**Driverless carrier for 10-tonne loads**

**Who and why**
- We overhaul heavy plant at customers' sites. Our crews move machine modules between halls with hired trailers and wait for tractors.
- We want a self-driving, battery-powered carrier that takes a crane-loaded frame on its back. We build and maintain the fleet ourselves: 12 a year.

**Load**
- 10 t, its centre up to 200 mm off across and 400 mm along.
- Our load frames measure 6,900 × 1,950 mm. Two runners, 160 mm wide, lie 1,200 mm apart between centres.
- Six sockets, Ø76 × 130 deep, flush with the runners: 860 mm each side of the centreline, at mid-length and 3,290 mm each way.
- The crane sets down within 12 mm; the frame must end within 5 mm.
- Runners no higher than 800 mm above the floor.

**Driving**
- At least 0.8 m/s loaded; starts on a 2% ramp.
- Turning radius at the vehicle's centre: 5 m at most.
- All wheels keep carrying when one stands 20 mm low.
- An 8 h shift, moving loaded 30% of the time; 48 V supply.

**Transport**
- Legal truck width, 2,550 mm, at any wheel position.
- 8.5 m long and 5.5 t empty at most.

**Surroundings and safety**
- Indoor halls, 5 to 40 °C, dust, oil and coolant dripping from loads.
- People walk nearby: ISO 3691-4.

**Service**
- Two fitters change a wheel, motor or gearbox with the vehicle on stands, without a pit.

**Cost**
- Works cost up to €140,000.

**Making**
- Our workshop welds, machines, works sheet metal and wires cabinets. Regional suppliers cast, forge, extrude, mould, cut gears, heat-treat, coat, and build electronics.

**Design reasoning**

## What 15 tonnes does to one wheel

I aim at 4.5 t empty, but my sum of the pieces is nearer 5.0 t, so I size for 15 t gross.

- Heavier axle: 98.1 kN × (0.5 + 400/4,160) + 24.5 kN = 83 kN.
- A load 200 mm off centre adds 98.1 × 0.2 / 1.96 = 10 kN to one wheel of the axle that resists roll. Worst wheel: 83/2 + 10 = 52 kN.
- Starting on the ramp: 15,000 × (9.81 × 0.04 + 0.2) = 8.9 kN, with 2% rolling resistance and 0.2 m/s².

## Turning and standing level

| Option | At the brief's limits | Verdict |
|---|---|---|
| One steered end, 30° lock | Centre radius 8.2 m | Misses 5 m |
| Two central driven turntables with castors | Castors must resist 98.1 × 0.2 = 19.6 kNm of roll, on uneven floor | Rejected |
| Four driven, steered wheels | 2,080/tan 30° + 760 = 4.36 m | Chosen |
| Four wheels on a rigid frame | With one wheel hanging, two can carry about 74 kN each | Rejected |
| Hydraulic levelling | Pump, cylinders and hoses to buy and maintain | Rejected on cost |
| One rocking axle, one fixed | Three-point support | Chosen |

The near beam rocks ±1.5° on a central pin. That is 51 mm between its wheels; a 20 mm dip needs 0.6°. With the load 400 mm towards the rocking end, the support triangle is still 396 mm wide each side, against 200 mm of offset. The far axle uses the same beam plates, bolted up through spacers.

## The height budget

Wheel 500, rocking room 35, frame box 155, deck 10 and load strip 10 make 710 mm. A Ø600 wheel would give 810 and miss the limit. At full rock about 9 mm remains above the tyre.

## A frame around open bays

Two full-length webs, 10 mm thick, stand 900 mm apart. Battery, electronics and drive boxes drop between them from above. With all 10 t at mid-length and 200 mm off centre, one web takes 73 kNm. Through its Ø260 hole that gives about 130 MPa, without counting deck or floor.

Floors, walls and bulkheads are 6 mm. Floors and walls of 10 mm would add about 500 kg and use up the mass limit. Over each wheel the side wall is only 155 mm deep, so a folded girder closes a box with wall and deck.

The webs are notched over the axle beams. 25 mm pads and tapered tails replace the lost lower edge. I estimate 170 MPa in the R20 notch corners, still to be strain-gauged.

Six tapered pins locate the load frame. Their Ø44 tips catch a Ø76 socket 16 mm off centre; the Ø70 feet leave 3 mm each way.

## Beams, kingpins and hubs

- **Rocking beam:** 41.5 kN × 980 mm = 40.7 kNm. The two 170 × 20 flanges alone hold this at 87 MPa. At the bolt and spanner holes, 312 mm out, 27.7 kNm makes about 100 MPa.
- **Pivot:** 83,000 / (2 × 62 × 80) = 8.4 MPa on the bronze bushes, without their grease grooves and chamfers.
- **Kingpin:** the wheel stands 220 mm outside it, so 52 kN makes 11.4 kNm. At the Ø80 bearing seat that is 228 MPa, which calls for heat-treated 42CrMo4. The R2 shoulder beside the seat about doubles this locally, so fatigue there has to be worked out before release. The bearings' load centres lie about 145 mm apart, so each takes about 79 kN.
- **Hub:** the wheel's middle plane lies within its bearing pair. A floating toothed sleeve brings torque through the hollow spindle, so wheel load stays off the gearhead.

Kingpins and hubs share one bearing, 30216, sixteen per vehicle. All eight gearheads share one frame size. Both choices serve the cost aim.

## Torque at each axis

| Axis | Needed | Available |
|---|---|---|
| Wheel | 8.9 kN / 4 × 0.25 m = 555 Nm | 9.5 × 80 × 0.9 = 680 Nm; gearhead 900 Nm |
| Steering | Scrub 1,000 + rolling 230 + drive 490 = 1,720 Nm | 4.8 × 500 × 0.8 = 1,900 Nm |
| Folding antenna mast | 20.5 Nm of weight | 5,500 N × 20 mm × 0.35 = 38 Nm of friction |

The scrub figure is 0.5 × 52 kN × 154/4 mm: friction of 0.5 at a quarter of the tread's width. A locked wheel would need 0.5 × 52 kN × 0.22 m = 5.7 kNm, so each drive motor must roll its wheel while it steers. A 22-tooth pinion turns a sector of a 110-tooth gear, which needs only part of a circle for ±30°.

## How twelve a year are made

| Pieces | Material | Process |
|---|---|---|
| Deck, walls, webs, floors, bulkheads | S355 | Laser, welded |
| Girders | S355 | Laser, folded, welded |
| Ledges, rails | S355 | Sawn flat bar |
| Beams, knuckles | S355 | Welded, stress relieved, then bored |
| Kingpins, spindles | 42CrMo4 | Turned, seats ground |
| Hubs, adapters, drive flanges | C45 | Turned |
| Sectors; pinions | 42CrMo4; 16MnCr5 | Hobbed, hardened |
| Pivot bushes | Phosphor bronze | Turned |
| Wheel cores | Ductile iron | Sand cast, milled |
| Treads | Polyurethane rubber | Moulded onto the core |
| Covers, boxes, panels | S235 | Laser or punch, folded |
| Scanner guards | PA12 | Powder printed |

Laser-cut plate needs no dedicated tool, which suits this volume and the cost aim. Castings are kept to the wheel, whose dished disc and rim would otherwise be turned from solid. Bearing seats are cut after welding and stress relief, so distortion does not reach them.

## Power, cables and people

The bought battery holds 48 V × 400 Ah = 19.2 kWh. Loaded travel takes about 3.6 kW at 80% efficiency: 2.4 h uses 8.6 kWh, and about 0.4 kW of electronics adds 3.2 kWh. Motors, drives, scanners and safety modules are also bought.

Power runs along one side of the bays and signals along the other. With ±30° of steering no slip ring is needed; each wheel motor's cores lie in a flexing loop under the beam. Drip pans under the three bay covers catch coolant. The two drive boxes have no pan. Vent slots in their lids would let coolant onto live drives, which can short them and start a fire, so the lids are closed, and their recessed handles, which lie partly over the drives, are bedded in sealant. The lids reach 20 mm past the walls, and the fan's filter stands out 8 mm, so drops fall 12 mm clear of it. Each fan blows in through one wall, and the air leaves through equal slots, 68 cm² open, in the wall opposite. If the drives lose 5% of the 3.6 kW of loaded travel, each box gives off 90 W, which warms 60 m³/h of air by about 5 K. Whether the drives stay dry, also where coolant runs along a cable to its grommet, and cool enough in a 40 °C hall, has to be tested.

Four low safety scanners look out below the load. From 0.98 m/s, braking at 1 m/s² takes 0.48 m and 0.2 s of reaction another 0.2 m, inside a 1 m field. Pressure-sensitive edges back them up, except beside the wheels and at the guards of the two deck-height scanners, which stand 165 mm ahead of the end edges; there only the scanner field protects a person. The edges give about 35 mm, far less than a stop from full speed takes; up to what speed they protect is still to be calculated. The two deck-height scanners only navigate, because the load hides part of their view.

## Assembly and service

1. Weld webs, cross plates and bulkheads, then deck, sides and ends. Floors follow, so the seams under the deck stay open to the torch until then; load strips and pin pads go on last.
2. Build both axles on the bench, with steering units and drive gearheads.
3. Lift them into the frame; pin the near one and bolt the far one. Add drive motors, hubs and wheels.
4. Lower in boxes, plates and battery. The battery's service plug follows its pole plugs.

There is no floor under the axles, so motors and gearheads come out downward.

## Check against the brief

| Target | Verdict |
|---|---|
| 10 t, off centre | Not fully shown: kingpin fatigue to be worked out; notch corners and tread life to be tested |
| Load frame, runners, sockets | Met: 200 mm strips, pins at the socket positions |
| Crane within 12 mm | Met: 16 mm |
| Final position within 5 mm | To be tested: 3 mm of play, plus weld error of the pin pads |
| Runners at 800 mm | Met: 710 mm |
| 0.8 m/s, 2% start | Met by calculation: 0.98 m/s, 555 of 680 Nm |
| Radius 5 m | Met: 4.36 m |
| 20 mm dip | Met by geometry |
| 8 h at 48 V | To be tested: about 12 of 19.2 kWh |
| Width 2,550 mm | Met: about 2,275 mm at full lock |
| Length 8.5 m | Met: 7,510 mm |
| Empty mass 5.5 t | About 5.0 t estimated; to be weighed |
| Drips | To be tested: pans under the bay covers, closed lids on the drive boxes |
| Dust, 5 to 40 °C | To be tested |
| ISO 3691-4 | Not fully shown: the speed up to which the edges protect is to be calculated; the rest is to be tested, also whether a dummy crouching midway between a side's wheels is seen from that side's reset button |
| Service on stands | To be tried on the first vehicle |
| €140,000 | Not costed, which must be done before release; shared bearings and gearheads, passive rocking and laser-cut plate serve it |
| 12 a year | Suited to the processes chosen; capacity to be planned. Open: who prints the scanner guards, which no listed supplier does, and who cuts and folds plate about 7 m long |

Trade-offs I accept:
- Steering has only about 10% in hand at rated torque. This one stays open: friction of 0.6 instead of 0.5 would use it up, so I must measure the torque under full load and fit a stronger steering motor if it falls short.
- At full lock the tyres stand about 50 mm outside the side edges, so a wheel steers only while the field beside it is clear.
- The tyres hide a wedge along each side from the scanners; restart therefore needs a manual reset. Nobody sees both sides from one end, so the safety controller makes the restart wait for the reset buttons of both ends, each pressed after a look along its own side and void once the field there is broken again; that costs a walk round the vehicle after such a stop.
- Resetting kingpin bearings means lowering the axle.

design.py (build123d, millimetres) builds the pieces and their assembly, and ends with product, the parts list, where each made piece names the folder of its shop programs. Its other words: bodies: what moves as one, the first standing still; joins: how the copies of a body hold; joints: a tree, each at 0 in the pose drawn; stops: copies that meet at the end of a range; couples: gears, screws, belts and cables; rolls: how it runs on the floor; cables: drawn only; order: each copy with the way it comes from, and how far; show: about six seconds of the product at work; along: threaded on before the wire is fixed; carries: the load of its use; yearly: how many are made in a year; spec: the ratings, loads, sizes and flows of such a product; drives: what moves each axis; tools: tool points with their payload; tolerances: datums, sizes and fits that matter, by piece. Part 1 of 5:

FILE: design.py
"""Heavy-duty backpack AGV for 10 t: a welded plate frame on two beams with four driven and steered wheels."""

import math

from build123d import *


UP = (Align.CENTER, Align.CENTER, Align.MIN)
DOWN = (Align.CENTER, Align.CENTER, Align.MAX)
CUT = Mode.SUBTRACT
FIT = 0.05  # play of a pilot, taken off the shaft
EDGE = 1  # lead-in chamfer of turned pieces
EDGE_BREAK, OPENING = 0.3, 13  # chamfer on cut edges that a hand meets, and the hole size above which a finger goes in
PITCH = {3: 0.5, 4: 0.7, 5: 0.8, 6: 1, 8: 1.25, 10: 1.5, 12: 1.75, 16: 2, 20: 2.5}  # ISO 261
CLEAR = {3: 3.4, 4: 4.5, 5: 5.5, 6: 6.6, 8: 9, 10: 11, 12: 13.5, 16: 17.5, 20: 22}  # ISO 273
TAP_DRILL = {5: 4.2, 6: 5, 8: 6.8, 10: 8.5, 12: 10.2}

# Body
HALF_W, HALF_L = 1000, 3500
DECK_Z, DECK_T, WALL, FLOOR_T, SHEET, TRAY_T = 700, 10, 6, 6, 3, 5
UNDER, INNER_W, INNER_L = DECK_Z - DECK_T, HALF_W - WALL, HALF_L - WALL
END_LOW, MID_LOW = 175, 70  # lower edge of the walls
NOTCH, NOTCH_Z = 75, 455  # the cut lower corners
CORNER_W = 97
AXLE_Y, AXLE_Z = 2080, 250
ARCH, ARCH_Z = 540, 535
ARCH_IN, ARCH_OUT = AXLE_Y - ARCH, AXLE_Y + ARCH
LIFT_D, LIFT_Z = 80, 620  # lifting holes over the wheels

# Deck
BAY = 450  # half the width of the middle bays
MID_BAY, LONG_BAY, LONG_BAY_Y = 540, 1040, 950
END_BAY = (2750, 3460)
STRIP_X, STRIP_W, STRIP_T = 600, 200, 10
STRIP_R = 2  # on the strips' corners
PORT_D, LASH_D, LASH_Y = 220, 45, 1570
PORT_RING, PORT_LID, PORT_PCD = (260, 180, 10), 216, 198  # a sunk lid keeps hands and swarf from the steering gear
PIN_X, PIN_Y = 860, 3290
PAD_D, PAD_T, PIN_SEAT = 210, 10, 40
PIN_FOOT, PIN_TIP, PIN_H, PIN_SPIGOT, PIN_SCREW_Z = 70, 50, 115, 9, 35
PIN_BOSS_D, PIN_BOSS_H, PIN_BOSS_PLAY = 30, 20, 0.3
COVER_GAP, COVER_HOLE = 5, 135
LONG_HOLES, MID_HOLES = (245, 315), (275, 170)
GRILLE_D, GRILLE_PITCH, GRILLE_COUNT = 30, 42, (19, 23)
HANDLE, HANDLE_X, HANDLE_SCREW = (40, 120), 350, 70
RIB_L, RIB_T, RIB_H, RIB_SCREW = 820, 10, 35, 380
GRILLE_RIBS, MIDDLE_RIBS, LONG_RIBS = (105, 315, 495), (85, 246), (157, 450)
DRIP_L, DRIP_H, DRIP_T, DRIP_GAP = 830, 25, 1.5, 13  # pans under all three covers

# Inside the frame
WEB_T, WEB_LOW, WEB_ARCH_R = 10, 380, 150
WEB_HOLE, WEB_HOLE_Z, WEB_HOLES = 260, 400, (-1280, -620, 0, 620, 1280)
WEB_WINDOW = (3090, 3290, 330, 660)
MID_BULKHEAD_Y = 350
GIRDER_X, GIRDER_L, GIRDER_R = 880, 6800, 12
SWING_WINDOW, BUTTON_WINDOW = (660, 25, 138), (-340, 120)
CROSS_Y, CROSS_T = 105, 20
STOP_X, BEAM_PAD_Z, BEAM_PAD_T, BEAM_PAD_X = 357, 587, 25, 265  # the rocking beam stops on the pads' outer edges, with 9 left over the tyre
WEB_NOTCH_Z, WEB_NOTCH_R, TAIL_L, TAIL_TIP = 600, 20, 380, 20
SPOT_D, SPOT_DEPTH, SHIM_T, TOOLING_D, TOOLING_AT = 206, 2, 1, 9, (160, 0)  # the seats of the pivot housings
LUG_W, LUG_LOW = 130, 260  # lugs of the cross plates, which carry the corners' cables
LEDGE_W, LEDGE_T, LEDGE_SCREW = 30, 10, 60
RAIL_W, RAIL_H, MOUNT_X, MOUNT_Y = 40, 25, 320, 160
WAY_D, WAY_BORE = 80, 68  # grommets in the bulkheads
MID_WAYS = [(-380, 600), (0, 580), (380, 600)]
TRUNK_WAY, AXLE_WAY = (190, 625), (150, 320)
CORES_AT, MOTOR_CORES = (10, 14), [(10, -6, 6), (10, 6, 6), (10, -6, -6), (7, 6, -6)]  # a wheel motor's three phases and its brake lead, about their middle
AXLE_LEADS = [(7, 20, -16), (17, -10, -14), (7, 6, -26), (5, -14, 20), (5, -24, 10),  # diameter and place of a corner's cables in their entries
              *((d, CORES_AT[0] + u, CORES_AT[1] + v) for d, u, v in MOTOR_CORES)]
LEAD_D, LEAD_BORE = 20, 13  # hole for a single lead, and its grommet
FLOOR_DRAINS = (410, (280, 1470))

# Side wall: windows as (middle, length, bottom, top, depth)
END_WINDOW = (3025, 630, 220, 520, 40)
LONG_WINDOW = (960, 800, 190, 525, 60)
SWITCH_WINDOW = (*LONG_WINDOW[:4], 170)
MID_WINDOW = (0, 320, 220, 505, 80)
BEND_R = 3
JAMB_HOLE_Z = 24  # three holes in the end windows beside the scanners, level with the corner's lamps and drain
PANEL, PANEL_SCREW, PANEL_OPENING, KNOB_AT = (250, 250), 112, 200, (70, -55)
END_PANELS, LONG_PANELS = (-155, 155), (0, 260)
SWITCH_PANEL, SWITCH_PANEL_AT, SWITCH_SCREWS, SWITCH_OPENING, SWITCH_LIP = (130, 320), (-5, 87), (54, 135), (80, 290), 250
VENT_X, VENT_D, VENT_PITCH, ISOLATOR_D = 18, 24, 49, 56
ISOLATOR_BODY, ISOLATOR_STUD, STUD_D, STUD_L = (40, 110, 60), 30, 12, 15
PENDANT, PENDANT_AT = (255, 62, 20), (10, 46)
DOOR_SWITCH, DOOR_SWITCH_X, LIGHT_BAR, LIGHT_BAR_Y, JAMB_Z = (70, 40, 40), 335, (200, 30, 12), 55, 37
ACTUATOR, ACTUATOR_GAP = (40, 18, 25), 3.5  # the door switch's coded partner stands on the panel over it
SIDE_SONARS = [(-2665, 300), (1490, 300)]
SIDE_EYES, SIDE_STOP = [(30, 650), (30, 565)], (-275, 575)
BUTTON_HOLE = 22.5  # IEC 60947-5-1

# End wall
LAMP_X, LAMP_Z, LAMP_D, LAMP_LENS, LAMP_H, LAMP_PCD = 600, 605, 170, 135, 80, 154
HATCH, HATCH_X, HATCH_Z, HATCH_R, HATCH_SCREWS = (300, 290), 265, 355, 35, (105, 136)
DOCK, DOCK_Z, DOCK_HOOD, DOCK_SCREWS = (196, 220), 320, 45, (86, 80)
CHARGER, CHARGER_Z, CHARGER_SCREWS, CONTACT_D, CONTACT_PITCH = (136, 186, 36), -10, (60, 85), 54, (68, 80)
CONTACT_Y, CONTACT_LIP, CHARGER_WINDOW, CHARGER_WINDOW_Y = -24, (80, 8, 4), (100, 22, 4), 76
DOCK_TAB, DOCK_TABS = (14, 30), (10, -85)
CAMERA, CAMERA_Z, CAMERA_SCREWS = (66, 155, 30), 630, (25, -10)
SONAR, SONAR_X, SONAR_Z, SONAR_SCREWS = (78, 96, 40), 520, 370, (29, 38)
BUTTON_X, BUTTON_Z, BUTTON_PITCH, BUTTON_D = 730, 590, 47, 40
END_STOP, STOP_D = (920, 635), 60
DISPLAY, DISPLAY_AT, DISPLAY_CUT, DISPLAY_SCREWS = (204, 140, 10), (800, 450), (174, 112), (95, 63)
DRAIN_X, DRAIN_Z, SIGHT_Z, SIGHT_D = 855, 210, 465, 14
CORNER_LAMPS, CORNER_DRAIN = (430, 320), 250
WALL_RIB, WALL_RIB_Z = (896, 10, 20), 610  # across the inside of the wall, in the open bay
SCANNER_X, SCANNER_Y, SCANNER_Z, SCANNER_D, SCANNER_H = -980, 3630, 685, 180, 40  # the guards stand clear of a load as long as the deck
GUARD_D, GUARD_TOP, GUARD_H, GUARD_LIFT, GUARD_PCD = 250, 88, 80, 18, 160
BRACKET_X, BRACKET_W, BRACKET_T, BRACKET_R, BRACKET_L, BRACKET_H = -950, 100, 6, 8, 185, 72
BRACKET_SCREW, BRACKET_LEAD = (33, 50), 75
SCANNER_SCREWS = [(-5, -35), (-5, 55), (55, -10)]
LOW_SCANNER, LOW_SCANNER_AT, LOW_SCANNER_OUT = (80, 80, 95), (945, 3230), 70  # one hangs through the floor at each corner and looks out under the bumper, 127 above the ground
LOW_FLANGE, LOW_SCANNER_SCREWS, LOW_SCANNER_GAP = (80, 124, 6), (28, 52), 1.5

# Bumpers
BUMPER_W, BUMPER_H, BUMPER_R, BUMPER_END, BUMPER_MID = 90, 30, 250, 2800, 2720
BLADE_T, BLADE_OUT, BLADE_IN, BLADE_SCREW = 6, 20, 55, 30  # 70 of rubber lie before the rail, of which the edge gives half
END_BLADE_SCREWS = [(x, BLADE_SCREW - HALF_L) for x in range(-840, 841, 280)] + [(s * (HALF_W - BLADE_SCREW), -y) for s in (1, -1) for y in (2840, 3100, 3360)]
MID_BLADE_SCREWS = range(-1305, 1306, 290)
END_EDGE_LEAD, MID_EDGE_LEAD = (890, -2950), (890, 190)
TAPE_Y, TAPE_SENSOR, TAG_READER = 1440, (190, 50, 20), (190, 120, 20)

# Mast
MAST_X, MAST_Y, MAST_Z, MAST_L, MAST_D, MAST_WALL, BALL_D = 1062, 3440, 605, 2250, 30, 2, 110
SOCKET_W, SOCKET_L, SOCKET_TAIL, MAST_FOOT = 40, 150, 25, 45
SOCKET_BORE, SOCKET_WAY, SOCKET_WAY_D, SOCKET_EYE = 30.25, -10.5, 6, 12.1
MAST_PLATE, MAST_PLATE_T, MAST_BOSS_D = (-95, 54, -140, 75), 10, 50
MAST_SCREWS, MAST_LEAD = [(-80, 55), (-80, -115), (25, -115)], (20, -60)
SHELF, SHELF_Y, GUSSET_H = (75, 60, 20), -60, 95
MAST_RANGE, MAST_STOP_D, MAST_STOP_L, MAST_STOP_R = 95, 20, 80, 50
LINING_T, LINING_BORE, SEAT_T, SHOULDER_L = 3, 30, 2.5, 55  # the friction hinge
SPRING_T, SPRING_PACKS, SPRINGS_NESTED = 1.5, 3, 2

# Beam and pivot
KINGPIN_X, WHEEL_OFFSET = 760, 220
BEAM_LOW, BEAM_TOP, BEAM_W, BEAM_T, BEAM_END = 401, 575, 170, 20, 725
BEAM_WEB_Y, BEAM_WEB_T, BEAM_WEB_L = 60, 10, 1385
EAR_X, EAR_Y, EAR_R, EAR_SEAT = 505, 392, 30, 205  # beyond EAR_SEAT the underside is faced for the gearhead
PIVOT_Z, PIVOT_D, PIVOT_PLAY, ROCK = 488, 80, 0.1, 1.5  # H8/e8
TUBE_D, TUBE_L, BUSH_D, BUSH_L, BUSH_FLANGE = 110, 190, 90, 70, 5
BUSH_PRESS, BUSH_CLOSES = 0.09, 0.07  # the bore closes by so much when it is pressed in
PIVOT_SPIGOT, PIVOT_FLANGE, PIVOT_FLANGE_T, PIVOT_PCD, END_FLOAT = 130, 200, 20, 165, 0.5
KEEPER, KEEPER_DEPTH, KEEPER_PLAY, KEEPER_SCREW, PIVOT_NOSE = (90, 36, 8), 12, 0.4, (30, 50), 25
GREASE_D, GREASE_Y, OUTLET_Y = 5, 65, 70
BUSH_GROOVE_D, BUSH_GROOVE_W = 83, 6  # a ring over the pin's outlet leads the grease round to the loaded side
SPACER, SPACER_BOLTS, SPACER_DOWEL, SPANNER_D = (140, 130, BEAM_PAD_Z - BEAM_TOP), (45, 38), 45, 36
PAD_DOWEL, DOWEL_PLAY, DOWEL_SLOT = 16, 0.1, 4  # depth of a dowel in its pad; the beam takes one in a hole and one in a slot

# Taper roller bearing 30216 (ISO 355) with seal, KM16 nut and MB16 tab washer, in kingpins and hubs alike
CONE_D, CUP_D, BEARING_T, CONE_W, CUP_W = 80, 140, 28.25, 26, 22
RACE_ANGLE, RACE_APEX, RIB_D, ROLLERS_Z = 16, -203, (96, 110), (4, 22)
CONE_SEAT, CUP_SEAT, REGISTER_PLAY = CONE_D - 0.02, CUP_D - 0.04, 0.15  # g6, so that the cones slide; N7; H8/f7
SHOULDER_D, SHOULDER_Z, SHOULDER_R, LAND_D, SEAL_W = 100, 42, 2, 124, 12
FLANGE_D, FLANGE_T, FLANGE_R, FLANGE_PCD, PILOT_D, PILOT_L = 180, 22, 3, 140, 100, 8
NUT_D, NUT_H, NUT_PITCH, THREAD_L, NUT_SLOT = 105, 15, 2, 22, (3.5, 8)
WASHER_D, WASHER_TIPS, WASHER_T, WASHER_TABS, WASHER_KEY = 95, 112, 1.75, 19, (10, 36.5)  # the key's width and radius
KEYWAY_W, KEYWAY_FLOOR = 10.5, 36.2
DOWEL_SEAT, DOWEL_LEAD, NECK_DOWEL, DOWEL_VENT = 25, 15, 20, 8.5  # depths of the dowels, which lie between shoulders, and the hole to drive them out
SEAT_GAP = 25  # from a flange's face to the end of its housing
FIRST_CUP = SHOULDER_Z - SEAT_GAP + BEARING_T

# Knuckle and steering
KNUCKLE_TOP, KNUCKLE_T, KNUCKLE_W, KNUCKLE_BACK, UPRIGHT_U, CHEEK_T = 370, 30, 250, 95, 85, 20
CHEEK_V = KNUCKLE_W / 2 - 10  # a fillet on each side of a cheek; 15 are left to the gearhead's flange
UPRIGHT_TOP, UPRIGHT_LOW = KNUCKLE_TOP - KNUCKLE_T - AXLE_Z, 105
SEAT_W, SEAT_R, SEAT_DEPTH = 164, 21, 2.5  # the gearheads' seats are cut so deep into the welded plates
KNUCKLE_FLAT = 35  # the knuckle's plates before they are welded and faced
ADAPTER_D, ADAPTER_T, ADAPTER_BORE = 208, 15, 70  # it centres a wheel's gearhead in the spindle's bore
DRIVE_U, STEER_Z = UPRIGHT_U - ADAPTER_T, BEAM_TOP - BEAM_T + SEAT_DEPTH  # the output faces of the gearheads
HOUSING_D, HOUSING_Z, HOUSING_L, HOUSING_CUP = 180, KNUCKLE_TOP + SEAT_GAP, 185, 134
KINGPIN_THREAD, KINGPIN_L, NECK_D, NECK_SEAL, NECK_PCD = 208, 228, 72, 100, 50
SPIGOT_D, SPIGOT_L = 24, 15  # it centres the sector
CAP_T, CAP_LIP, CAP_PCD, NIPPLE_Z = 10, 2, 160, 115
MODULE, SECTOR_TEETH, PINION_TEETH, BACKLASH = 5, 110, 22, 0.35
GEAR_CENTRES, GEAR_ANGLE = MODULE * (SECTOR_TEETH + PINION_TEETH) / 2, 118
SECTOR_Z, SECTOR_T, SECTOR_HUB, SECTOR_SPAN = KNUCKLE_TOP + KINGPIN_L, 30, 120, 11  # teeth to each side
FIXTURE_D, FIXTURE_R, FIXTURE_ANGLE = 8.5, 235, 25  # holes that hold the sector for milling and hobbing
STEER, SWITCH_ANGLE, LUG_ANGLE = 30, 32, 34
POST_R, POST_D, STOP_POST_L, PROX_R, PROX_D = 190, 40, 70, 128, 12
PINION_L, PINION_W, PINION_HUB = 66, 45, 70
HOOD_W, HOOD_L, HOOD_SHORT, HOOD_GAP, HOOD_SCREW = 146, 215, 120, 3, 45  # the guard over the mesh
MAGNET_D, MAGNET_H, MAGNET_SINK, CARRIER_L = 10, 3, 2, 20
SENSOR_D, SENSOR_H, SENSOR_SCREW, STANDOFF_H, STANDOFF_STUD = 44, 14, 16, 60, 8

# Wheel
TYRE_D, TYRE_W, TYRE_R, CROWN = 500, 160, 10, 2
RIM_D, RIM_T, RIM_LIP, RIM_DRAFT = 456, 16, 16, 3.5
RIM_LAND = 3  # the mould closes on the machined rim beside the tread
DISC_D, DISC_T, DISC_Z = 270, 25, 107  # from the wheel's inner side
HUB_D, HUB_L, HUB_CUP, HUB_FLANGE, HUB_FLANGE_T, HUB_PCD, HUB_BOLTS = 180, 131, 70, 260, 25, 220, 10
SPINDLE_L, SPINDLE_BORE = 142, 62
DRIVER_D, DRIVER_T, DRIVER_PILOT, DRIVER_SINK, ORING_GROOVE = 260, 25, 12, 12, (135.2, 4)

# The drive sleeve floats between the gearhead's spline and the teeth in the drive flange, like a gear coupling
SLEEVE_L, SLEEVE_GRIP, SLEEVE_BORE, SLEEVE_FLOAT = 199, 60, 41, 1
HEAD_MODULE, HEAD_TEETH, HEAD_L, HEAD_PLAY = 2, 28, 24, 0.1
SLEEVE_D = HEAD_MODULE * (HEAD_TEETH + 2)
RUNOUT_D, RUNOUT_L, RUNOUT_R = 50, 20, 3  # for the hob
SOCKET_TIPS, SOCKET_TEETH_Z, CHIP_ROOM = 53, 8, (63, 14)
ROOT_R = {SECTOR_TEETH: 1.6, PINION_TEETH: 2.3, HEAD_TEETH: 0.75}  # as the hob leaves the roots

# Servo motors with a 130 flange and their planetary gearheads, size 142
GEARHEAD_D, GEARHEAD_L, GEARHEAD_FLANGE, GEARHEAD_FLANGE_T, GEARHEAD_PCD = 142, 190, 160, 15, 185
GEARHEAD_PILOT = 130  # a steering gearhead comes out downward through its seat with the pinion on
SHAFT_D, SHAFT_L, COLLAR_D, COLLAR_L = 40, 80, 50, 15
SPLINE_TEETH, SPLINE_BORE, SPLINE_PLAY, SPLINE_CLEAR = 18, 36, 0.06, 0.2  # DIN 5480 W40 x 2 x 18 with straight flanks
MOTOR_W, MOTOR_CORNER, MOTOR_PILOT, MOTOR_PCD, MOTOR_FLANGE_T, MOTOR_SHAFT = 130, 165, 110, 145, 12, (22, 50)
DRIVE_L, STEER_L, BRAKE_L, ENCODER_L, PLUG_H = 190, 130, 55, 35, 22
TERMINAL_BOX, TERMINAL_BOX_Z, GLAND, GLAND_Y = (70, 64, 56), -14, (46, 24), 98  # of a wheel motor; its gland is an M40 with a seal for four leads
POWER_PLUG, SIGNAL_PLUG = 44, 18  # M40 and M17 connectors
DRIVE_RATIO, STEER_RATIO = 80, 100

# Boxes, battery and boards
BOX, BOX_Y, BOX_TOPS = (700, 420, 220), 3190, (700, 552)  # the far box stands lower
POST_W, LID_OVER, LID_HANDLE_X, COVER_VENT = 20, 20, 295, (10, 100)  # a lid reaches past its box, so that drops fall clear of slots and filter; its handles are bedded in sealant
ENTRY_D, ENTRY_BORE, ENTRY_Z, SIDE_ENTRY_Y = 50, 42, 170, -70
INNER_ENTRIES, OUTER_ENTRIES = (-245, -125, -62, 0, 62, 125, 245), (0,)
FAN_W, FAN_T, FAN_AT, FAN_SCREW, FAN_PITCH, FAN_BAR = 120, 38, (60, 110), 52.5, 12, 4
MOUNT_D, MOUNT_H, PLATE_Z, PLATE_T, PACK_Z = 40, 30, 300, 5, 110
DRIVE_PLATE, POWER_PLATE, PLATE_TOP = (680, 366), (800, 500), SHEET + WALL
BATTERY, BATTERY_FEET, BATTERY_TRAY = (600, 800, 500), 340, (700, 860, 50)
POLE_X, POLE_H, SERVICE_X, DATA_X, DATA_H = 170, 467, 255, -250, (467, 425)  # the pack's sockets: both poles, service plug, CAN and charge contact
SHROUD_D, SHROUD_L, LATCH, POLE_PLUG, POLE_BARREL, SERVICE_PLUG = 30, 22, 0.4, (40, 44), (34, 55), (60, 80, 45)
BOARD, BOARD_T, BOARD_SCREWS, BOARD_LIFT, BOARD_Y = (190, 110), 2, (88, 48), 10, -115
BOARD_ROW, BOARD_PITCH, BOARD_PLUGS = 42, 13, 12  # two rows of latching sockets
EAR_L, EAR_T, SOCKET_H = 14, 3, 10  # of the bought electronic units


def sockets(names, xs, ys, d=12):
    """Sockets of one size in rows, by name, as (x, y, d)."""
    return dict(zip(names.split(), ((x, y, d) for y in ys for x in xs)))


UNITS = {  # length, width, height and sockets
    "Servo drive": (100, 170, 70, {"motor": (-6, 40, 26), "encoder": (15, 70, 12), **sockets("plus minus", (-12, 12), (-10,), 16), **sockets("bus torque brake", (-30, 0, 30), (-65,))}),
    "Distribution block": (110, 120, 50, {**sockets("plus minus", (-10, 10), (35,), 18), **sockets("plus1 plus0 plus3 plus2 minus1 minus0 minus3 minus2", (-40, -14, 14, 40), (-45, -15), 16)}),
    "Ethernet switch": (110, 80, 40, {**sockets("0 1 2 3 4", (-40, -20, 0, 20, 40), (0,)), "supply": (0, 26, 12)}),
    "Safety module": (110, 100, 60, sockets("0 1 2 3 4 5 6 7 8 9 10 bus", (-39, -13, 13, 39), (-32, 0, 32))),
    "Brake relay": (60, 70, 50, sockets("0 1 2 3 coil supply", (-15, 15), (22, 0, -22))),
    "Fuse holder": (60, 140, 50, {"in": (0, -50, 26), "out": (0, 50, 26), "tap": (15, 20, 16)}),
    "Contactor": (90, 100, 80, {"in": (-22, -28, 26), "out": (22, 28, 26), "in tap": (12, -36, 12), "out tap": (-12, 36, 12), "coil": (-32, 10, 12)}),
    "Precharge unit": (70, 120, 40, sockets("in out tap converter coil", (-20, 20), (40, 0, -40))),
    "Charge fuse": (50, 100, 40, {**sockets("0 1", (-12, 12), (-35,), 16), "out": (-10, 35, 16)}),
    "Charge contactor": (60, 70, 70, {"in": (-14, 20, 16), "out": (-14, -20, 16), **sockets("coil mirror", (16,), (20, -20))}),
    "Bus block": (160, 120, 50, {**sockets("plus minus", (50,), (30, -30), 26), **sockets("plus0 plus1 minus0 minus1", (15, -10), (30, -30), 18),
                                 **sockets("chopper+ chopper- converter", (-36, -60), (0, 30)), **sockets("charge0 charge1", (-36, -60), (-30,), 16)}),
    "Chopper fuse": (50, 100, 40, sockets("in out", (0,), (35, -35))),
    "Brake chopper": (160, 130, 70, {**sockets("plus minus", (-55, -30), (10,)), "thermal": (-55, -45, 12)}),
    "Supply module": (60, 70, 50, sockets("converter out 0 1", (15, -15), (-18, 18), 16)),
    "Converter": (160, 140, 60, {"plus": (50, -45, 12), "minus": (20, -45, 12), "out": (-50, 45, 18)}),
    "Fuse block": (110, 120, 50, sockets("0 1 2 3 4 5 6 7 8 9 in", (-39, -13, 13, 39), (-40, 0, 40), 16)),
    "Vehicle controller": (160, 120, 50, {**sockets("bus0 bus1 bus2 network sounder", (-60, -30, 0, 30, 60), (-40,)), **sockets("supply safety", (0, 30), (40,))}),
    "Navigation computer": (200, 130, 70, sockets("supply network", (-40, 40), (40,))),
    "Safety controller": (130, 110, 90, sockets("bus0 bus1 bus2 vehicle supply", (-40, 0, 40), (-35, 35))),
    "Radio": (80, 100, 35, {**sockets("supply antenna", (-25, 25), (30,)), "network": (0, -30, 12)}),
    "Sounder": (70, 70, 50, {"in": (0, 0, 12)}),
}
FINNED = ("Servo drive", "Converter", "Brake chopper", "Navigation computer")
BOX_UNITS = {**{k: ("Servo drive", x, 75) for k, x in enumerate((-245, -125, 125, 245))}, "block": ("Distribution block", 0, 75), "switch": ("Ethernet switch", -230, -125),
             "safety": ("Safety module", 168, -115), "brakes": ("Brake relay", 275, -100)}
POWER_UNITS = {"fuse": ("Fuse holder", 265, -130), "first": ("Contactor", 262, 95), "second": ("Contactor", 150, 170), "precharge": ("Precharge unit", 160, 10),
               "charge fuse": ("Charge fuse", 185, -170), "charge0": ("Charge contactor", 95, -180), "charge1": ("Charge contactor", 20, -180), "bus": ("Bus block", -210, 165),
               "chopper": ("Brake chopper", -30, 155), "safety": ("Safety module", -200, 0), "converter": ("Converter", -210, -160),
               "charging": ("Safety module", -70, -160), "chopper fuse": ("Chopper fuse", -340, 60), "supply": ("Supply module", -340, -75)}
CONTROL_UNITS = {"vehicle": ("Vehicle controller", -200, -105), "safety": ("Safety controller", 0, -105), "block": ("Fuse block", 200, -105), "computer": ("Navigation computer", -190, 110),
                 "switch": ("Ethernet switch", 0, 110), "radio": ("Radio", 130, 110), "sounder": ("Sounder", 245, 110)}


def polar(r, angle):
    return r * math.cos(math.radians(angle)), r * math.sin(math.radians(angle))


def ring(d, count, start=0):
    return [polar(d / 2, start + 360 * k / count) for k in range(count)]


def four(x, y, at=(0, 0)):
    return [(at[0] + i * x, at[1] + j * y) for i in (1, -1) for j in (1, -1)]


def moved(points, at):
    return [(x + at[0], y + at[1]) for x, y in points]


def mirrored(half):
    """An outline from its right half."""
    return half + [(-x, y) for x, y in reversed(half)]


def holes(points, d):
    with Locations(*points):
        Circle(d / 2, mode=CUT)


def rectangle(x0, x1, y0, y1, r=0, mode=Mode.ADD):
    with Locations(((x0 + x1) / 2, (y0 + y1) / 2)):
        RectangleRounded(x1 - x0, y1 - y0, r, mode=mode) if r else Rectangle(x1 - x0, y1 - y0, mode=mode)


def windows(points, length, width, r=0):
    with Locations(*points):
        RectangleRounded(length, width, r, mode=CUT) if r else Rectangle(length, width, mode=CUT)


def sink(points, d, top, depth):
    """Holes down from the height top."""
    with Locations(*[(x, y, top) for x, y in points]):
        Cylinder(d / 2, depth, align=DOWN, mode=CUT)


def break_edges(plate, *heights):
    """Chamfers the cut edges that a hand meets, on a plate's faces at these heights."""
    faces = [face for z in heights for face in plate.faces().filter_by(Plane.XY).filter_by_position(Axis.Z, z - EDGE_BREAK, z + EDGE_BREAK)]
    rims = [wire for face in faces for wire in face.wires() if max(wire.bounding_box().size) > OPENING]
    chamfer([edge for rim in rims for edge in rim.edges()], EDGE_BREAK)


def blind_threads(points, d, top, depth):
    sink(points, d, top, depth)
    sink(points, TAP_DRILL[d], top, depth + 3 * PITCH[d])


def dowel_holes(points, d, mouth, depth, t):
    """Reamed seats from one face of a plate, with the drill's cone as a shoulder and a smaller hole behind it."""
    with Locations(*[Pos(x, y, mouth) * Rot(180 if mouth else 0, 0, 0) for x, y in points]):
        Cylinder(d / 2, depth, align=UP, mode=CUT)
        Cylinder(DOWEL_VENT / 2, t, align=UP, mode=CUT)
        with Locations((0, 0, depth)):
            Cone(d / 2, 0, d / 2 / math.tan(math.radians(59)), align=UP, mode=CUT)


def disc(d, low, high, mode=Mode.ADD):
    with Locations((0, 0, low)):
        Cylinder(d / 2, high - low, align=UP, mode=mode)


def steps(start, lengths, bore=False, edge=EDGE):
    """The (diameter, z) line of a stepped shaft or bore from (diameter, end) pairs, with a chamfer on every outer corner."""
    line, sign = [], -1 if bore else 1
    for k, (d, end) in enumerate(lengths):
        free = [not 0 <= j < len(lengths) or sign * (d - lengths[j][0]) > 2 * edge for j in (k - 1, k + 1)]
        line += [(d - 2 * sign * edge, start), (d, start + edge)] if free[0] else [(d, start)]
        line += [(d, end - edge), (d - 2 * sign * edge, end)] if free[1] else [(d, end)]
        start = end
    return line


def section(outside, bore=None):
    """Half the section of a turned piece."""
    bore = bore or [(0, outside[0][1]), (0, outside[-1][1])]
    with BuildSketch(Plane.XZ) as half:
        Polygon(*[(d / 2, z) for d, z in bore[:1] + outside + bore[:0:-1]], align=None)
    return half.sketch


def angle_section(leg, rise, t, r):
    """A bent edge in the YZ plane: flat from y = 0 to leg, and up to z = rise there."""
    with BuildSketch(Plane.YZ) as bent:
        rectangle(-leg, leg, 0, 2 * rise, r + t)
        rectangle(t - leg, leg - t, t, 2 * rise - t, r, CUT)
        rectangle(0, leg, 0, rise, mode=Mode.INTERSECT)
    return bent.sketch


def pan(length, width, height, t=SHEET):
    """A sheet with four edges folded up, to a radius of its thickness, and open corners."""
    with BuildPart() as folded:
        for turn, along, across in ((0, length, width), (90, width, length), (180, length, width), (270, width, length)):
            extrude(angle_section(across / 2, height, t, t).rotate(Axis.Z, turn), amount=along / 2 - 2 * t, both=True)
    return folded.part


def unit_screws(name):
    length, width = UNITS[name][:2]
    return four(length / 2 - 10, width / 2 + EAR_L / 2)


def plate_screws(units):
    return [p for name, x, y in units.values() for p in moved(unit_screws(name), (x, y))]


def cover_screws(length):
    return [(s * (BAY - LEDGE_W / 2 - 2), y) for s in (1, -1) for y in ledge_screws(length)]


def ledge_screws(length):
    return LEDGE_SCREW - length / 2, length / 2 - LEDGE_SCREW


def bar_screws(size):
    return [(s * (size[0] / 2 - 10), 0) for s in (1, -1)]


def window_z(window):
    return (window[2] + window[3]) / 2


PINS = [(x, y) for x in (PIN_X, -PIN_X) for y in (-PIN_Y, 0, PIN_Y)]
SIDE_WINDOWS = [(END_WINDOW, -1), (END_WINDOW, 1), (LONG_WINDOW, -1), (SWITCH_WINDOW, 1), (MID_WINDOW, 1)]
BUTTONS = [(BUTTON_X + k * BUTTON_PITCH, BUTTON_Z) for k in range(4)]
CAMERA_HOLES = [(s * CAMERA_SCREWS[0], CAMERA_SCREWS[1]) for s in (1, -1)]
BRACKET_HOLES = [(BRACKET_X + s * BRACKET_SCREW[0], SCANNER_Z - BRACKET_SCREW[1]) for s in (1, -1)]
LOW_SCANNERS = [(s * LOW_SCANNER_AT[0], -LOW_SCANNER_AT[1]) for s in (1, -1)]
VENTS = [(VENT_X, (k - 2.5) * VENT_PITCH) for k in range(6)]
ISOLATOR_AT = VENTS.pop(2)
POSTS = four(BOX[0] / 2 - SHEET - POST_W / 2, BOX[1] / 2 - SHEET - POST_W / 2)
BEAM_DOWELS = [(s * (STOP_X + SPACER_DOWEL), 0) for s in (1, -1)]
FLANGE_BOLTS, FLANGE_DOWEL = ring(FLANGE_PCD, 8, 22.5), [(FLANGE_PCD / 2, 0)]
GEARHEAD_BOLTS, MOTOR_BOLTS, WHEEL_BOLTS = ring(GEARHEAD_PCD, 4, 45), ring(MOTOR_PCD, 4, 45), ring(HUB_PCD, HUB_BOLTS)
CAP_SCREWS, STANDOFFS = ring(CAP_PCD, 6, GEAR_ANGLE + 150), ring(CAP_PCD, 3, GEAR_ANGLE)[1:]
PORTS, PORT_SCREWS = four(STRIP_X, AXLE_Y), ring(PORT_PCD, 4, 45)
TOOLING_HOLES = [(s * TOOLING_AT[0], TOOLING_AT[1]) for s in (1, -1)]
RIB_SCREWS = [(s * RIB_SCREW, 0) for s in (1, -1)]
PIVOT_BOLTS = ring(PIVOT_PCD, 4, 45)
KEEPER_HOLES = [(s * KEEPER_SCREW[0], KEEPER_SCREW[1]) for s in (1, -1)]
SENSOR_SCREWS = ring(2 * SENSOR_SCREW, 2, GEAR_ANGLE + 90)
PIVOT_SEAT = CROSS_Y + CROSS_T - SPOT_DEPTH + SHIM_T
PIVOT_END = PIVOT_SEAT + PIVOT_FLANGE_T
MAST_REACH = MAST_X - HALF_W - MAST_PLATE_T - SOCKET_W / 2 - LINING_T
MAST_STOP = moved([polar(MAST_STOP_R, 180 - MAST_RANGE)], polar((SOCKET_W + MAST_STOP_D) / 2, 90 - MAST_RANGE))[0]


def neck_holes(turn):
    """Four screws and four dowels between kingpin and sector."""
    return ring(NECK_PCD, 4, turn + 45), ring(NECK_PCD, 4, turn)


def spline(shaft=False):
    """The outline of the gearheads' spline: of the broach, or with play of the shaft."""
    middle = (SHAFT_D + SPLINE_BORE) / 4
    radii = SPLINE_BORE / 2 - SPLINE_CLEAR, SHAFT_D / 2 - SPLINE_CLEAR * shaft
    flank = [(r, math.pi * middle / SPLINE_TEETH / 2 + (middle - r) * math.tan(math.radians(30)) - SPLINE_PLAY * shaft) for r in radii]
    tooth = [(r, -half) for r, half in flank] + flank[::-1]
    return [polar(math.hypot(r, v), math.degrees(math.atan2(v, r)) + 360 * k / SPLINE_TEETH) for k in range(SPLINE_TEETH) for r, v in tooth]


def beam_ends(points):
    """Points about the right kingpin, and the same about the left one."""
    return [(s * (KINGPIN_X + u), s * v) for s in (1, -1) for u, v in points]


# Frame


def make_deck():
    with BuildPart() as deck:
        with BuildSketch():
            Rectangle(2 * HALF_W, 2 * HALF_L)
            windows([(0, 0)], 2 * BAY, MID_BAY)
            windows([(0, LONG_BAY_Y), (0, -LONG_BAY_Y)], 2 * BAY, LONG_BAY)
            windows([(0, s * sum(END_BAY) / 2) for s in (1, -1)], 2 * BAY, END_BAY[1] - END_BAY[0])
            holes(PORTS, PORT_D)
            holes(four(STRIP_X, LASH_Y), LASH_D)
            holes(PINS, PIN_BOSS_D + PIN_BOSS_PLAY)
        extrude(amount=DECK_T)
        break_edges(deck, 0, DECK_T)
    return deck.part


def make_middle_strip():
    with BuildPart() as strip:
        with BuildSketch() as outline:
            Rectangle(STRIP_W, 2 * AXLE_Y)
            holes([(0, AXLE_Y), (0, -AXLE_Y)], PORT_D)
            fillet(outline.vertices(), STRIP_R)
            holes([(0, LASH_Y), (0, -LASH_Y)], LASH_D)
        extrude(amount=STRIP_T)
        break_edges(strip, 0, STRIP_T)
    return strip.part


def make_end_strip():
    with BuildPart() as strip:
        with BuildSketch() as outline:
            rectangle(-STRIP_W / 2, STRIP_W / 2, AXLE_Y - HALF_L, 0)
            holes([(0, 0)], PORT_D)
            fillet(outline.vertices(), STRIP_R)
        extrude(amount=STRIP_T)
        break_edges(strip, 0, STRIP_T)
    return strip.part


def make_port_ring():
    d, bore, t = PORT_RING
    with BuildPart() as flange:
        with BuildSketch():
            Circle(d / 2)
            Circle(bore / 2, mode=CUT)
            holes(PORT_SCREWS, 6)
        extrude(amount=t)
    return flange.part


def make_port_lid():
    with BuildPart() as lid:
        with BuildSketch():
            Circle(PORT_LID / 2)
            holes(PORT_SCREWS, CLEAR[6])
        extrude(amount=SHEET)
    return lid.part


PIN_PAD = [(PAD_D, 0), (PAD_D, PAD_T)], [(PIN_SEAT, 0), (PIN_SEAT, PAD_T - EDGE), (PIN_SEAT + 2 * EDGE, PAD_T)]


def make_pin_pad():
    with BuildPart() as pad:
        revolve(section(*PIN_PAD), Axis.Z)
    return pad.part


def make_pin_boss():
    with BuildPart() as boss:
        disc(PIN_BOSS_D, 0, PIN_BOSS_H)
        disc(12, 0, PIN_BOSS_H, CUT)
    return boss.part


LOCATING_PIN = steps(-PIN_SPIGOT, [(PIN_SEAT - FIT, 0)])[:-2] + [(PIN_SEAT - FIT, 0), (PIN_FOOT, 0), (PIN_TIP, PIN_H - 3), (PIN_TIP - 6, PIN_H)], [
    (CLEAR[12], -PIN_SPIGOT), (CLEAR[12], PIN_SCREW_Z), (20, PIN_SCREW_Z), (20, PIN_H)]


def make_locating_pin():
    with BuildPart() as pin:
        revolve(section(*LOCATING_PIN), Axis.Z)
    return pin.part


def side_wall(mast):
    with BuildPart() as wall:
        with BuildSketch():
            Polygon(*mirrored([(ARCH_IN, MID_LOW), (ARCH_IN, ARCH_Z), (ARCH_OUT, ARCH_Z), (ARCH_OUT, END_LOW), (HALF_L - NOTCH, END_LOW),
                               (HALF_L - NOTCH, NOTCH_Z), (INNER_L, NOTCH_Z), (INNER_L, UNDER)]), align=None)
            for window, side in SIDE_WINDOWS:
                windows([(side * window[0], window_z(window))], window[1], window[3] - window[2])
            holes([(AXLE_Y, LIFT_Z), (-AXLE_Y, LIFT_Z)], LIFT_D)
            holes([*SIDE_EYES, SIDE_STOP], BUTTON_HOLE)
            holes(SIDE_SONARS, LEAD_D)
            holes([p for at in SIDE_SONARS for p in four(*SONAR_SCREWS, at)], 5)
            if mast:
                holes(moved(MAST_SCREWS, (MAST_Y, MAST_Z)), 6)
                holes(moved([MAST_LEAD], (MAST_Y, MAST_Z)), LEAD_D)
        extrude(amount=WALL)
        break_edges(wall, 0, WALL)
    return wall.part


def make_right_wall():
    return side_wall(mast=True)


def make_left_wall():  # the right wall turned round
    return side_wall(mast=False)


def make_end_wall():
    with BuildPart() as wall:
        with BuildSketch():
            Polygon(*mirrored([(HALF_W - NOTCH, END_LOW), (HALF_W - NOTCH, NOTCH_Z), (HALF_W, NOTCH_Z), (HALF_W, UNDER)]), align=None)
            for s in (1, -1):
                holes([(s * LAMP_X, LAMP_Z), (s * SONAR_X, SONAR_Z), (s * DRAIN_X, DRAIN_Z)], LEAD_D)
                holes(moved(ring(LAMP_PCD, 4), (s * LAMP_X, LAMP_Z)) + four(*SONAR_SCREWS, (s * SONAR_X, SONAR_Z)), 5)
                windows([(s * HATCH_X, HATCH_Z)], HATCH[0] - 50, HATCH[1] - 50, 20)
                holes(four(*HATCH_SCREWS, (s * HATCH_X, HATCH_Z)), 6)
            windows([(0, DOCK_Z + CHARGER_Z)], CHARGER[0] + 4, CHARGER[1] + 4, 6)
            holes(four(*DOCK_SCREWS, (0, DOCK_Z)), 6)
            windows([DISPLAY_AT], *DISPLAY_CUT, 3)
            holes(four(*DISPLAY_SCREWS, DISPLAY_AT) + moved(CAMERA_HOLES, (0, CAMERA_Z)), 4)
            holes([*BUTTONS, END_STOP], BUTTON_HOLE)
            holes([(0, CAMERA_Z), (BRACKET_X, SCANNER_Z - BRACKET_SCREW[1])], LEAD_D)
            holes([(0, SIGHT_Z)], SIGHT_D)
            holes(BRACKET_HOLES, 6)
        extrude(amount=WALL)
        break_edges(wall, 0, WALL)
    return wall.part


def make_wall_rib():
    with BuildPart() as rib:
        Box(*WALL_RIB, align=DOWN)
    return rib.part


def make_corner_plate():
    with BuildPart() as plate:
        with BuildSketch():
            rectangle(-CORNER_W / 2, CORNER_W / 2, END_LOW, NOTCH_Z)
            holes([(0, z) for z in CORNER_LAMPS], BUTTON_HOLE)
            holes([(0, CORNER_DRAIN)], SIGHT_D)
        extrude(amount=WALL)
    return plate.part


def make_corner_cap():
    with BuildPart() as cap:
        with BuildSketch():
            Polygon((0, 0), (0, NOTCH), (-WALL, NOTCH), (-NOTCH, WALL), (-NOTCH, 0), align=None)
        extrude(amount=WALL)
    return cap.part


def make_middle_floor():
    with BuildPart() as floor:
        with BuildSketch():
            Rectangle(2 * HALF_W, 2 * ARCH_IN)
            holes([(s * (HALF_W - BLADE_SCREW), y) for s in (1, -1) for y in MID_BLADE_SCREWS], 6)
            holes([p for y in (-TAPE_Y, 0, TAPE_Y) for p in moved(bar_screws(TAPE_SENSOR), (0, y))], 5)
            holes([(0, -TAPE_Y), (0, 0), (0, TAPE_Y), MID_EDGE_LEAD, (-MID_EDGE_LEAD[0], -MID_EDGE_LEAD[1])], LEAD_D)
            holes([p for y in FLOOR_DRAINS[1] for p in four(FLOOR_DRAINS[0], y)], SIGHT_D)
        extrude(amount=FLOOR_T)
        break_edges(floor, 0, FLOOR_T)
    return floor.part


def end_plan(out, back):
    """The body's plan at an end, grown by out, as far as y = -back."""
    return mirrored([(HALF_W - NOTCH + out / 2, -HALF_L - out), (HALF_W + out, NOTCH - HALF_L - out / 2), (HALF_W + out, -back)])


def make_end_floor():
    with BuildPart() as floor:
        with BuildSketch():
            Polygon(*end_plan(0, ARCH_OUT), align=None)
            holes(END_BLADE_SCREWS, 6)
            windows(LOW_SCANNERS, *(v + 2 * LOW_SCANNER_GAP for v in LOW_SCANNER[:2]), 8)
            holes([p for at in LOW_SCANNERS for p in four(*LOW_SCANNER_SCREWS, at)], 5)
            holes([END_EDGE_LEAD], LEAD_D)
        extrude(amount=FLOOR_T)
        break_edges(floor, 0, FLOOR_T)
    return floor.part


def make_inner_web():
    with BuildPart() as web:
        with BuildSketch() as outline:
            Polygon(*mirrored([(ARCH_IN, MID_LOW), (ARCH_IN, WEB_LOW), (AXLE_Y - CROSS_Y, WEB_LOW), (AXLE_Y - CROSS_Y, WEB_NOTCH_Z), (AXLE_Y + CROSS_Y, WEB_NOTCH_Z),
                               (AXLE_Y + CROSS_Y, WEB_LOW), (ARCH_OUT, WEB_LOW), (ARCH_OUT, END_LOW), (INNER_L, END_LOW), (INNER_L, UNDER)]), align=None)
            fillet(outline.vertices().filter_by_position(Axis.Y, WEB_NOTCH_Z - 1, WEB_NOTCH_Z + 1), WEB_NOTCH_R)
            fillet(outline.vertices().filter_by(lambda v: math.dist((abs(v.X), v.Y), (ARCH_IN, WEB_LOW)) < 1), WEB_ARCH_R)
            holes([(y, WEB_HOLE_Z) for y in WEB_HOLES], WEB_HOLE)
            near, far, low, high = WEB_WINDOW
            windows([(s * (near + far) / 2, (low + high) / 2) for s in (1, -1)], far - near, high - low, 40)
        extrude(amount=WEB_T)
        break_edges(web, 0, WEB_T)
    return web.part


def make_girder():  # an angle that closes a box with wall and deck
    leg, rise = INNER_W - GIRDER_X, UNDER - ARCH_Z
    length, low, high = SWING_WINDOW
    with BuildPart() as girder:
        extrude(angle_section(leg, rise, WALL, GIRDER_R), amount=GIRDER_L / 2, both=True)
        with BuildSketch(Plane.XZ.offset(-leg)):
            for y in (AXLE_Y, -AXLE_Y):  # the sectors swing through these
                rectangle(y - length / 2, y + length / 2, low, high, 20)
            rectangle(*BUTTON_WINDOW, low, high, 20)
        extrude(amount=WALL, mode=CUT)
    return girder.part


def middle_bulkhead(low, ways):
    with BuildPart() as plate:
        with BuildSketch():
            rectangle(-BAY, BAY, low, UNDER)
            holes(ways, WAY_D)
        extrude(amount=WALL)
    return plate.part


END_WAYS = [(s * x, z) for s in (1, -1) for x, z in (TRUNK_WAY, AXLE_WAY)]


def make_bay_bulkhead():
    return middle_bulkhead(MID_LOW, MID_WAYS)


def make_end_bulkhead():
    return middle_bulkhead(END_LOW, END_WAYS)


def arch_plate(low):
    with BuildPart() as plate:
        with BuildSketch():
            Polygon((BAY + WEB_T, low), (INNER_W, low), (INNER_W, ARCH_Z), (GIRDER_X, ARCH_Z), (GIRDER_X, UNDER), (BAY + WEB_T, UNDER), align=None)
        extrude(amount=WALL)
    return plate.part


def make_inner_arch_plate():
    return arch_plate(MID_LOW)


def make_outer_arch_plate():
    return arch_plate(END_LOW)


CROSS_WAYS = [(x, z - PIVOT_Z) for x, z in END_WAYS]


def make_cross_plate(machined=True):
    with BuildPart() as plate:
        with BuildSketch():
            rectangle(-BAY, BAY, WEB_LOW - PIVOT_Z, UNDER - PIVOT_Z)
            for x in (AXLE_WAY[0], -AXLE_WAY[0]):
                rectangle(x - LUG_W / 2, x + LUG_W / 2, LUG_LOW - PIVOT_Z, 0, 30)
            holes([(0, 0)], PIVOT_SPIGOT)
            holes(CROSS_WAYS, WAY_D)
        extrude(amount=CROSS_T)
        if machined:
            break_edges(plate, 0, CROSS_T)
            sink(TOOLING_HOLES, TOOLING_D, CROSS_T, CROSS_T)
            sink([(0, 0)], SPOT_D, CROSS_T, SPOT_DEPTH)
            sink(PIVOT_BOLTS, 12, CROSS_T, CROSS_T)
    return plate.part


def make_beam_pad(machined=True):  # the web's lower flange over a beam
    with BuildPart() as pad:
        with BuildSketch():
            rectangle(BEAM_PAD_X - STOP_X, BAY - STOP_X, -CROSS_Y, CROSS_Y)
            holes(four(*SPACER_BOLTS), 20)
        extrude(amount=BEAM_PAD_T)
        if machined:
            dowel_holes([(SPACER_DOWEL, 0)], 16, 0, PAD_DOWEL, BEAM_PAD_T)
    return pad.part


def make_pad_tail():  # it carries that flange on beyond the cross plate, and runs out along the web
    with BuildPart() as tail:
        with BuildSketch():
            Polygon((BEAM_PAD_X, 0), (BAY, 0), (BAY, TAIL_L), (BAY - TAIL_TIP, TAIL_L), align=None)
        extrude(amount=BEAM_PAD_T)
    return tail.part


def ledge(length):
    with BuildPart() as bar:
        with BuildSketch():
            rectangle(BAY - LEDGE_W, BAY, -length / 2, length / 2)
            holes([p for p in cover_screws(length) if p[0] > 0], 6)
        extrude(amount=LEDGE_T)
    return bar.part


def make_long_ledge():
    return ledge(LONG_BAY)


def make_short_ledge():
    return ledge(MID_BAY)


def make_bay_rail():
    with BuildPart() as rail:
        Box(2 * BAY, RAIL_W, RAIL_H)
        sink([(MOUNT_X, 0), (-MOUNT_X, 0)], 8, RAIL_H / 2, RAIL_H)
    return rail.part


# Side windows and covers


def recess(window):
    return pan(window[1] + 2 * TRAY_T, window[3] - window[2] + 2 * TRAY_T, window[4] - WALL + TRAY_T, TRAY_T)

def panel_openings(places):
    with BuildSketch() as openings:
        for x in places:
            with Locations((x, 0)):
                RectangleRounded(PANEL_OPENING, PANEL_OPENING, 15)
                with Locations(*four(PANEL_SCREW, PANEL_SCREW)):
                    Circle(5 / 2)
    return openings.sketch


def make_end_recess():
    with BuildPart() as tray:
        add(recess(END_WINDOW))
        extrude(panel_openings(END_PANELS), amount=TRAY_T, mode=CUT)
    return tray.part


def jamb(window, y, z):
    """A place on the far side of a recess, with its y up."""
    return Location((window[1] / 2, y, z), (0, -90, 0))


SILL = Location((DOOR_SWITCH_X, (LONG_WINDOW[2] - LONG_WINDOW[3]) / 2, JAMB_Z), (-90, 0, 0))
ACTUATOR_AT = (DOOR_SWITCH_X - LONG_PANELS[1], SILL.position.Y + DOOR_SWITCH[2] + ACTUATOR_GAP + ACTUATOR[1] / 2)
JAMB = jamb(LONG_WINDOW, LIGHT_BAR_Y, JAMB_Z) * Rot(0, 0, 90)
PENDANT_JAMB = jamb(MID_WINDOW, *PENDANT_AT) * Rot(0, 0, 90)
SWITCH_JAMB = jamb(SWITCH_WINDOW, *SWITCH_PANEL_AT)
JAMB_HOLES = [jamb(END_WINDOW, z - window_z(END_WINDOW), JAMB_HOLE_Z) for z in (*CORNER_LAMPS, CORNER_DRAIN)]


def make_corner_recess(drilled=True):
    with BuildPart() as tray:
        add(make_end_recess())
        if drilled:
            with Locations(*JAMB_HOLES):
                sink([(0, 0)], SIGHT_D, 0, TRAY_T)
    return tray.part


def make_middle_recess():
    with BuildPart() as tray:
        add(recess(MID_WINDOW))
        with Locations(PENDANT_JAMB):
            sink(bar_screws(PENDANT), 5, 0, TRAY_T)
            sink([(0, 0)], LEAD_D, 0, TRAY_T)
    return tray.part


def make_service_recess():
    with BuildPart() as tray:
        add(recess(LONG_WINDOW))
        extrude(panel_openings(LONG_PANELS), amount=TRAY_T, mode=CUT)
        for face, size in ((SILL, DOOR_SWITCH), (JAMB, LIGHT_BAR)):
            with Locations(face):
                sink(bar_screws(size), 5, 0, TRAY_T)
                sink([(0, 0)], 12, 0, TRAY_T)
    return tray.part


def make_switch_recess():
    with BuildPart() as tray:
        add(recess(SWITCH_WINDOW))
        with BuildSketch(Plane(SWITCH_JAMB)):
            RectangleRounded(*SWITCH_OPENING, 15)
            with Locations(*four(*SWITCH_SCREWS)):
                Circle(5 / 2)
        extrude(amount=-TRAY_T, mode=CUT)
    return tray.part


def make_service_panel():
    with BuildPart() as panel:
        with BuildSketch():
            RectangleRounded(*PANEL, 6)
            holes(four(PANEL_SCREW, PANEL_SCREW), CLEAR[5])
            holes([KNOB_AT], BUTTON_HOLE)
        extrude(amount=SHEET)
    return panel.part


def make_switch_panel(dressed=True):
    length, height = SWITCH_PANEL
    with BuildPart() as panel:
        extrude(angle_section(height / 2, SWITCH_LIP, SHEET, BEND_R).rotate(Axis.Z, 180), amount=length / 2, both=True)
        with BuildSketch():
            rectangle(-length / 2, length / 2, 0, height / 2)
        extrude(amount=SHEET)
        sink(four(*SWITCH_SCREWS), CLEAR[5], SHEET, SHEET)
        sink([ISOLATOR_AT], BUTTON_HOLE, SHEET, SHEET)
        sink(VENTS, VENT_D, SHEET, SHEET)
        if dressed:
            chamfer(panel.faces().filter_by(Plane.YZ).edges(), EDGE_BREAK)
            chamfer(panel.edges().filter_by(GeomType.CIRCLE).group_by(SortBy.RADIUS)[-1], EDGE_BREAK)
    return panel.part


def handle_holes(x):
    windows([(x, 0), (-x, 0)], *HANDLE, 6)
    holes(four(x, HANDLE_SCREW), 3)


def vents(y, length):
    windows([(80 * group + 18 * k - 27, y) for group in (-1, 0, 1) for k in range(4)], COVER_VENT[0], length, 4)


def make_long_cover():
    with BuildPart() as cover:
        with BuildSketch():
            Rectangle(2 * (BAY - COVER_GAP), LONG_BAY - 2 * COVER_GAP)
            holes([(i * LONG_HOLES[0], j * LONG_HOLES[1]) for i in (-1, 0, 1) for j in (-1, 0, 1)], COVER_HOLE)
            handle_holes(HANDLE_X)
            holes(cover_screws(LONG_BAY), CLEAR[6])
        extrude(amount=SHEET)
        break_edges(cover, 0, SHEET)
    return cover.part


def make_middle_cover():
    with BuildPart() as cover:
        with BuildSketch():
            Rectangle(2 * (BAY - COVER_GAP), MID_BAY - 2 * COVER_GAP)
            holes([(0, 0), *four(*MID_HOLES)], COVER_HOLE)
            handle_holes(HANDLE_X)
            vents(-MID_HOLES[1] - 20, COVER_VENT[1])
            holes(cover_screws(MID_BAY), CLEAR[6])
        extrude(amount=SHEET)
        break_edges(cover, 0, SHEET)
    return cover.part


def make_grille():
    with BuildPart() as grille:
        with BuildSketch():
            Rectangle(2 * (BAY - COVER_GAP), LONG_BAY - 2 * COVER_GAP)
            holes(cover_screws(LONG_BAY), CLEAR[6])
        extrude(amount=SHEET)
        break_edges(grille, SHEET)
        with Locations((0, 0, SHEET)), GridLocations(GRILLE_PITCH, GRILLE_PITCH, *GRILLE_COUNT):
            CounterSinkHole(GRILLE_D / 2, GRILLE_D / 2 + EDGE_BREAK, counter_sink_angle=90)
    return grille.part


def make_cover_rib():  # so that a cover bears a person
    with BuildPart() as rib:
        Box(RIB_L, RIB_T, RIB_H, align=UP)
        blind_threads(RIB_SCREWS, 5, RIB_H, 10)
    return rib.part


def drip_screws(ribs):
    return four(RIB_SCREW, ribs[-1])


def drip_pan(bay, ribs):
    """It catches what falls through a cover's holes, and drains at its corners, beside the electrics. Air passes over its rim."""
    with BuildPart() as tray:
        add(pan(DRIP_L, bay - 2 * DRIP_GAP, DRIP_H, DRIP_T))
        sink(drip_screws(ribs), CLEAR[5], DRIP_T, DRIP_T)
    return tray.part


def make_long_drip_pan():
    return drip_pan(LONG_BAY, LONG_RIBS)


def make_middle_drip_pan():
    return drip_pan(MID_BAY, MIDDLE_RIBS)


def make_grille_drip_pan():
    return drip_pan(LONG_BAY, GRILLE_RIBS)


def make_end_hatch():
    with BuildPart() as hatch:
        with BuildSketch():
            RectangleRounded(*HATCH, HATCH_R)
            holes(four(*HATCH_SCREWS), CLEAR[6])
        extrude(amount=SHEET)
    return hatch.part


def make_dock_plate():
    width, height = DOCK
    with BuildPart() as plate:
        extrude(angle_section(height / 2, DOCK_HOOD, TRAY_T, TRAY_T), amount=width / 2, both=True)
        with BuildSketch():
            rectangle(-width / 2, width / 2, -height / 2, 0)
            for y in DOCK_TABS:
                rectangle(-width / 2 - DOCK_TAB[0], width / 2 + DOCK_TAB[0], y - DOCK_TAB[1] / 2, y + DOCK_TAB[1] / 2, 3)
        extrude(amount=TRAY_T)
        sink(four(*DOCK_SCREWS), CLEAR[6], TRAY_T, TRAY_T)
        sink(four(*CHARGER_SCREWS, (0, CHARGER_Z)), 5, TRAY_T, TRAY_T)
        sink([(0, CHARGER_Z)], WAY_BORE, TRAY_T, TRAY_T)
    return plate.part


def make_scanner_bracket():  # the platform lies on z = 0 and is turned over in the product
    with BuildPart() as bracket:
        extrude(angle_section(BRACKET_L, BRACKET_H, BRACKET_T, BRACKET_R), amount=BRACKET_W / 2, both=True)
        sink([(BRACKET_X - SCANNER_X - x, BRACKET_L - SCANNER_Y + HALF_L + y) for x, y in SCANNER_SCREWS], CLEAR[6], BRACKET_T, BRACKET_T)
        sink([(0, BRACKET_L - BRACKET_LEAD)], LEAD_D, BRACKET_T, BRACKET_T)
        with BuildSketch(Plane.XZ.offset(-BRACKET_L)):
            with Locations(*[(s * BRACKET_SCREW[0], BRACKET_SCREW[1]) for s in (1, -1)]):
                Circle(CLEAR[6] / 2)
            with Locations((0, BRACKET_SCREW[1])):
                Circle(LEAD_D / 2)
        extrude(amount=BRACKET_T, mode=CUT)
    return bracket.part


def make_scanner_guard():
    brim, top, skin = GUARD_D / 2, GUARD_TOP / 2, 6
    foot = brim - 22
    with BuildPart() as guard:
        with BuildSketch(Plane.XZ):
            Polygon((GUARD_PCD / 2 - 10, 0), (brim, 0), (brim, 4), (foot, 12), (top, GUARD_H), (0, GUARD_H), (0, GUARD_H - skin), (top - 4, GUARD_H - skin),
                    (foot - 4, skin), (GUARD_PCD / 2 - 10, skin), align=None)
        revolve(axis=Axis.Z)
        for turn in range(0, 360, 90):  # windows between four ribs
            with BuildSketch(Plane.XY.offset(16)):
                Polygon(*[polar(r, turn + a) for r, a in ((12, 0), (2 * brim, -42.5), (2 * brim, 42.5))], align=None)
            extrude(amount=GUARD_H - 16 - 2 * skin, mode=CUT)
        with Locations(*ring(GUARD_PCD, 4)):
            Cylinder(9, GUARD_LIFT, align=DOWN)
        sink(ring(GUARD_PCD, 4), CLEAR[5], skin, skin + GUARD_LIFT)
    return guard.part


def end_blade_outline():
    with BuildSketch() as outline:
        RectangleRounded(2 * (HALF_W + BLADE_OUT), 2 * (HALF_L + BLADE_OUT), BUMPER_R - BUMPER_W + BLADE_OUT)
        RectangleRounded(2 * (HALF_W - BLADE_IN), 2 * (HALF_L - BLADE_IN), BUMPER_R - BUMPER_W - BLADE_IN, mode=CUT)
        rectangle(-HALF_L, HALF_L, -2 * HALF_L, -BUMPER_END, mode=Mode.INTERSECT)
    return outline.sketch


def make_end_bumper_rail():
    with BuildPart() as rail:
        extrude(end_blade_outline(), amount=BLADE_T)
        with BuildSketch():  # notches for the low scanners
            with Locations(*LOW_SCANNERS):
                RectangleRounded(*(v + 2 * LOW_SCANNER_GAP for v in LOW_FLANGE[:2]), 6)
        extrude(amount=BLADE_T, mode=CUT)
        sink(END_BLADE_SCREWS, CLEAR[6], BLADE_T, BLADE_T)
        break_edges(rail, 0, BLADE_T)
    return rail.part
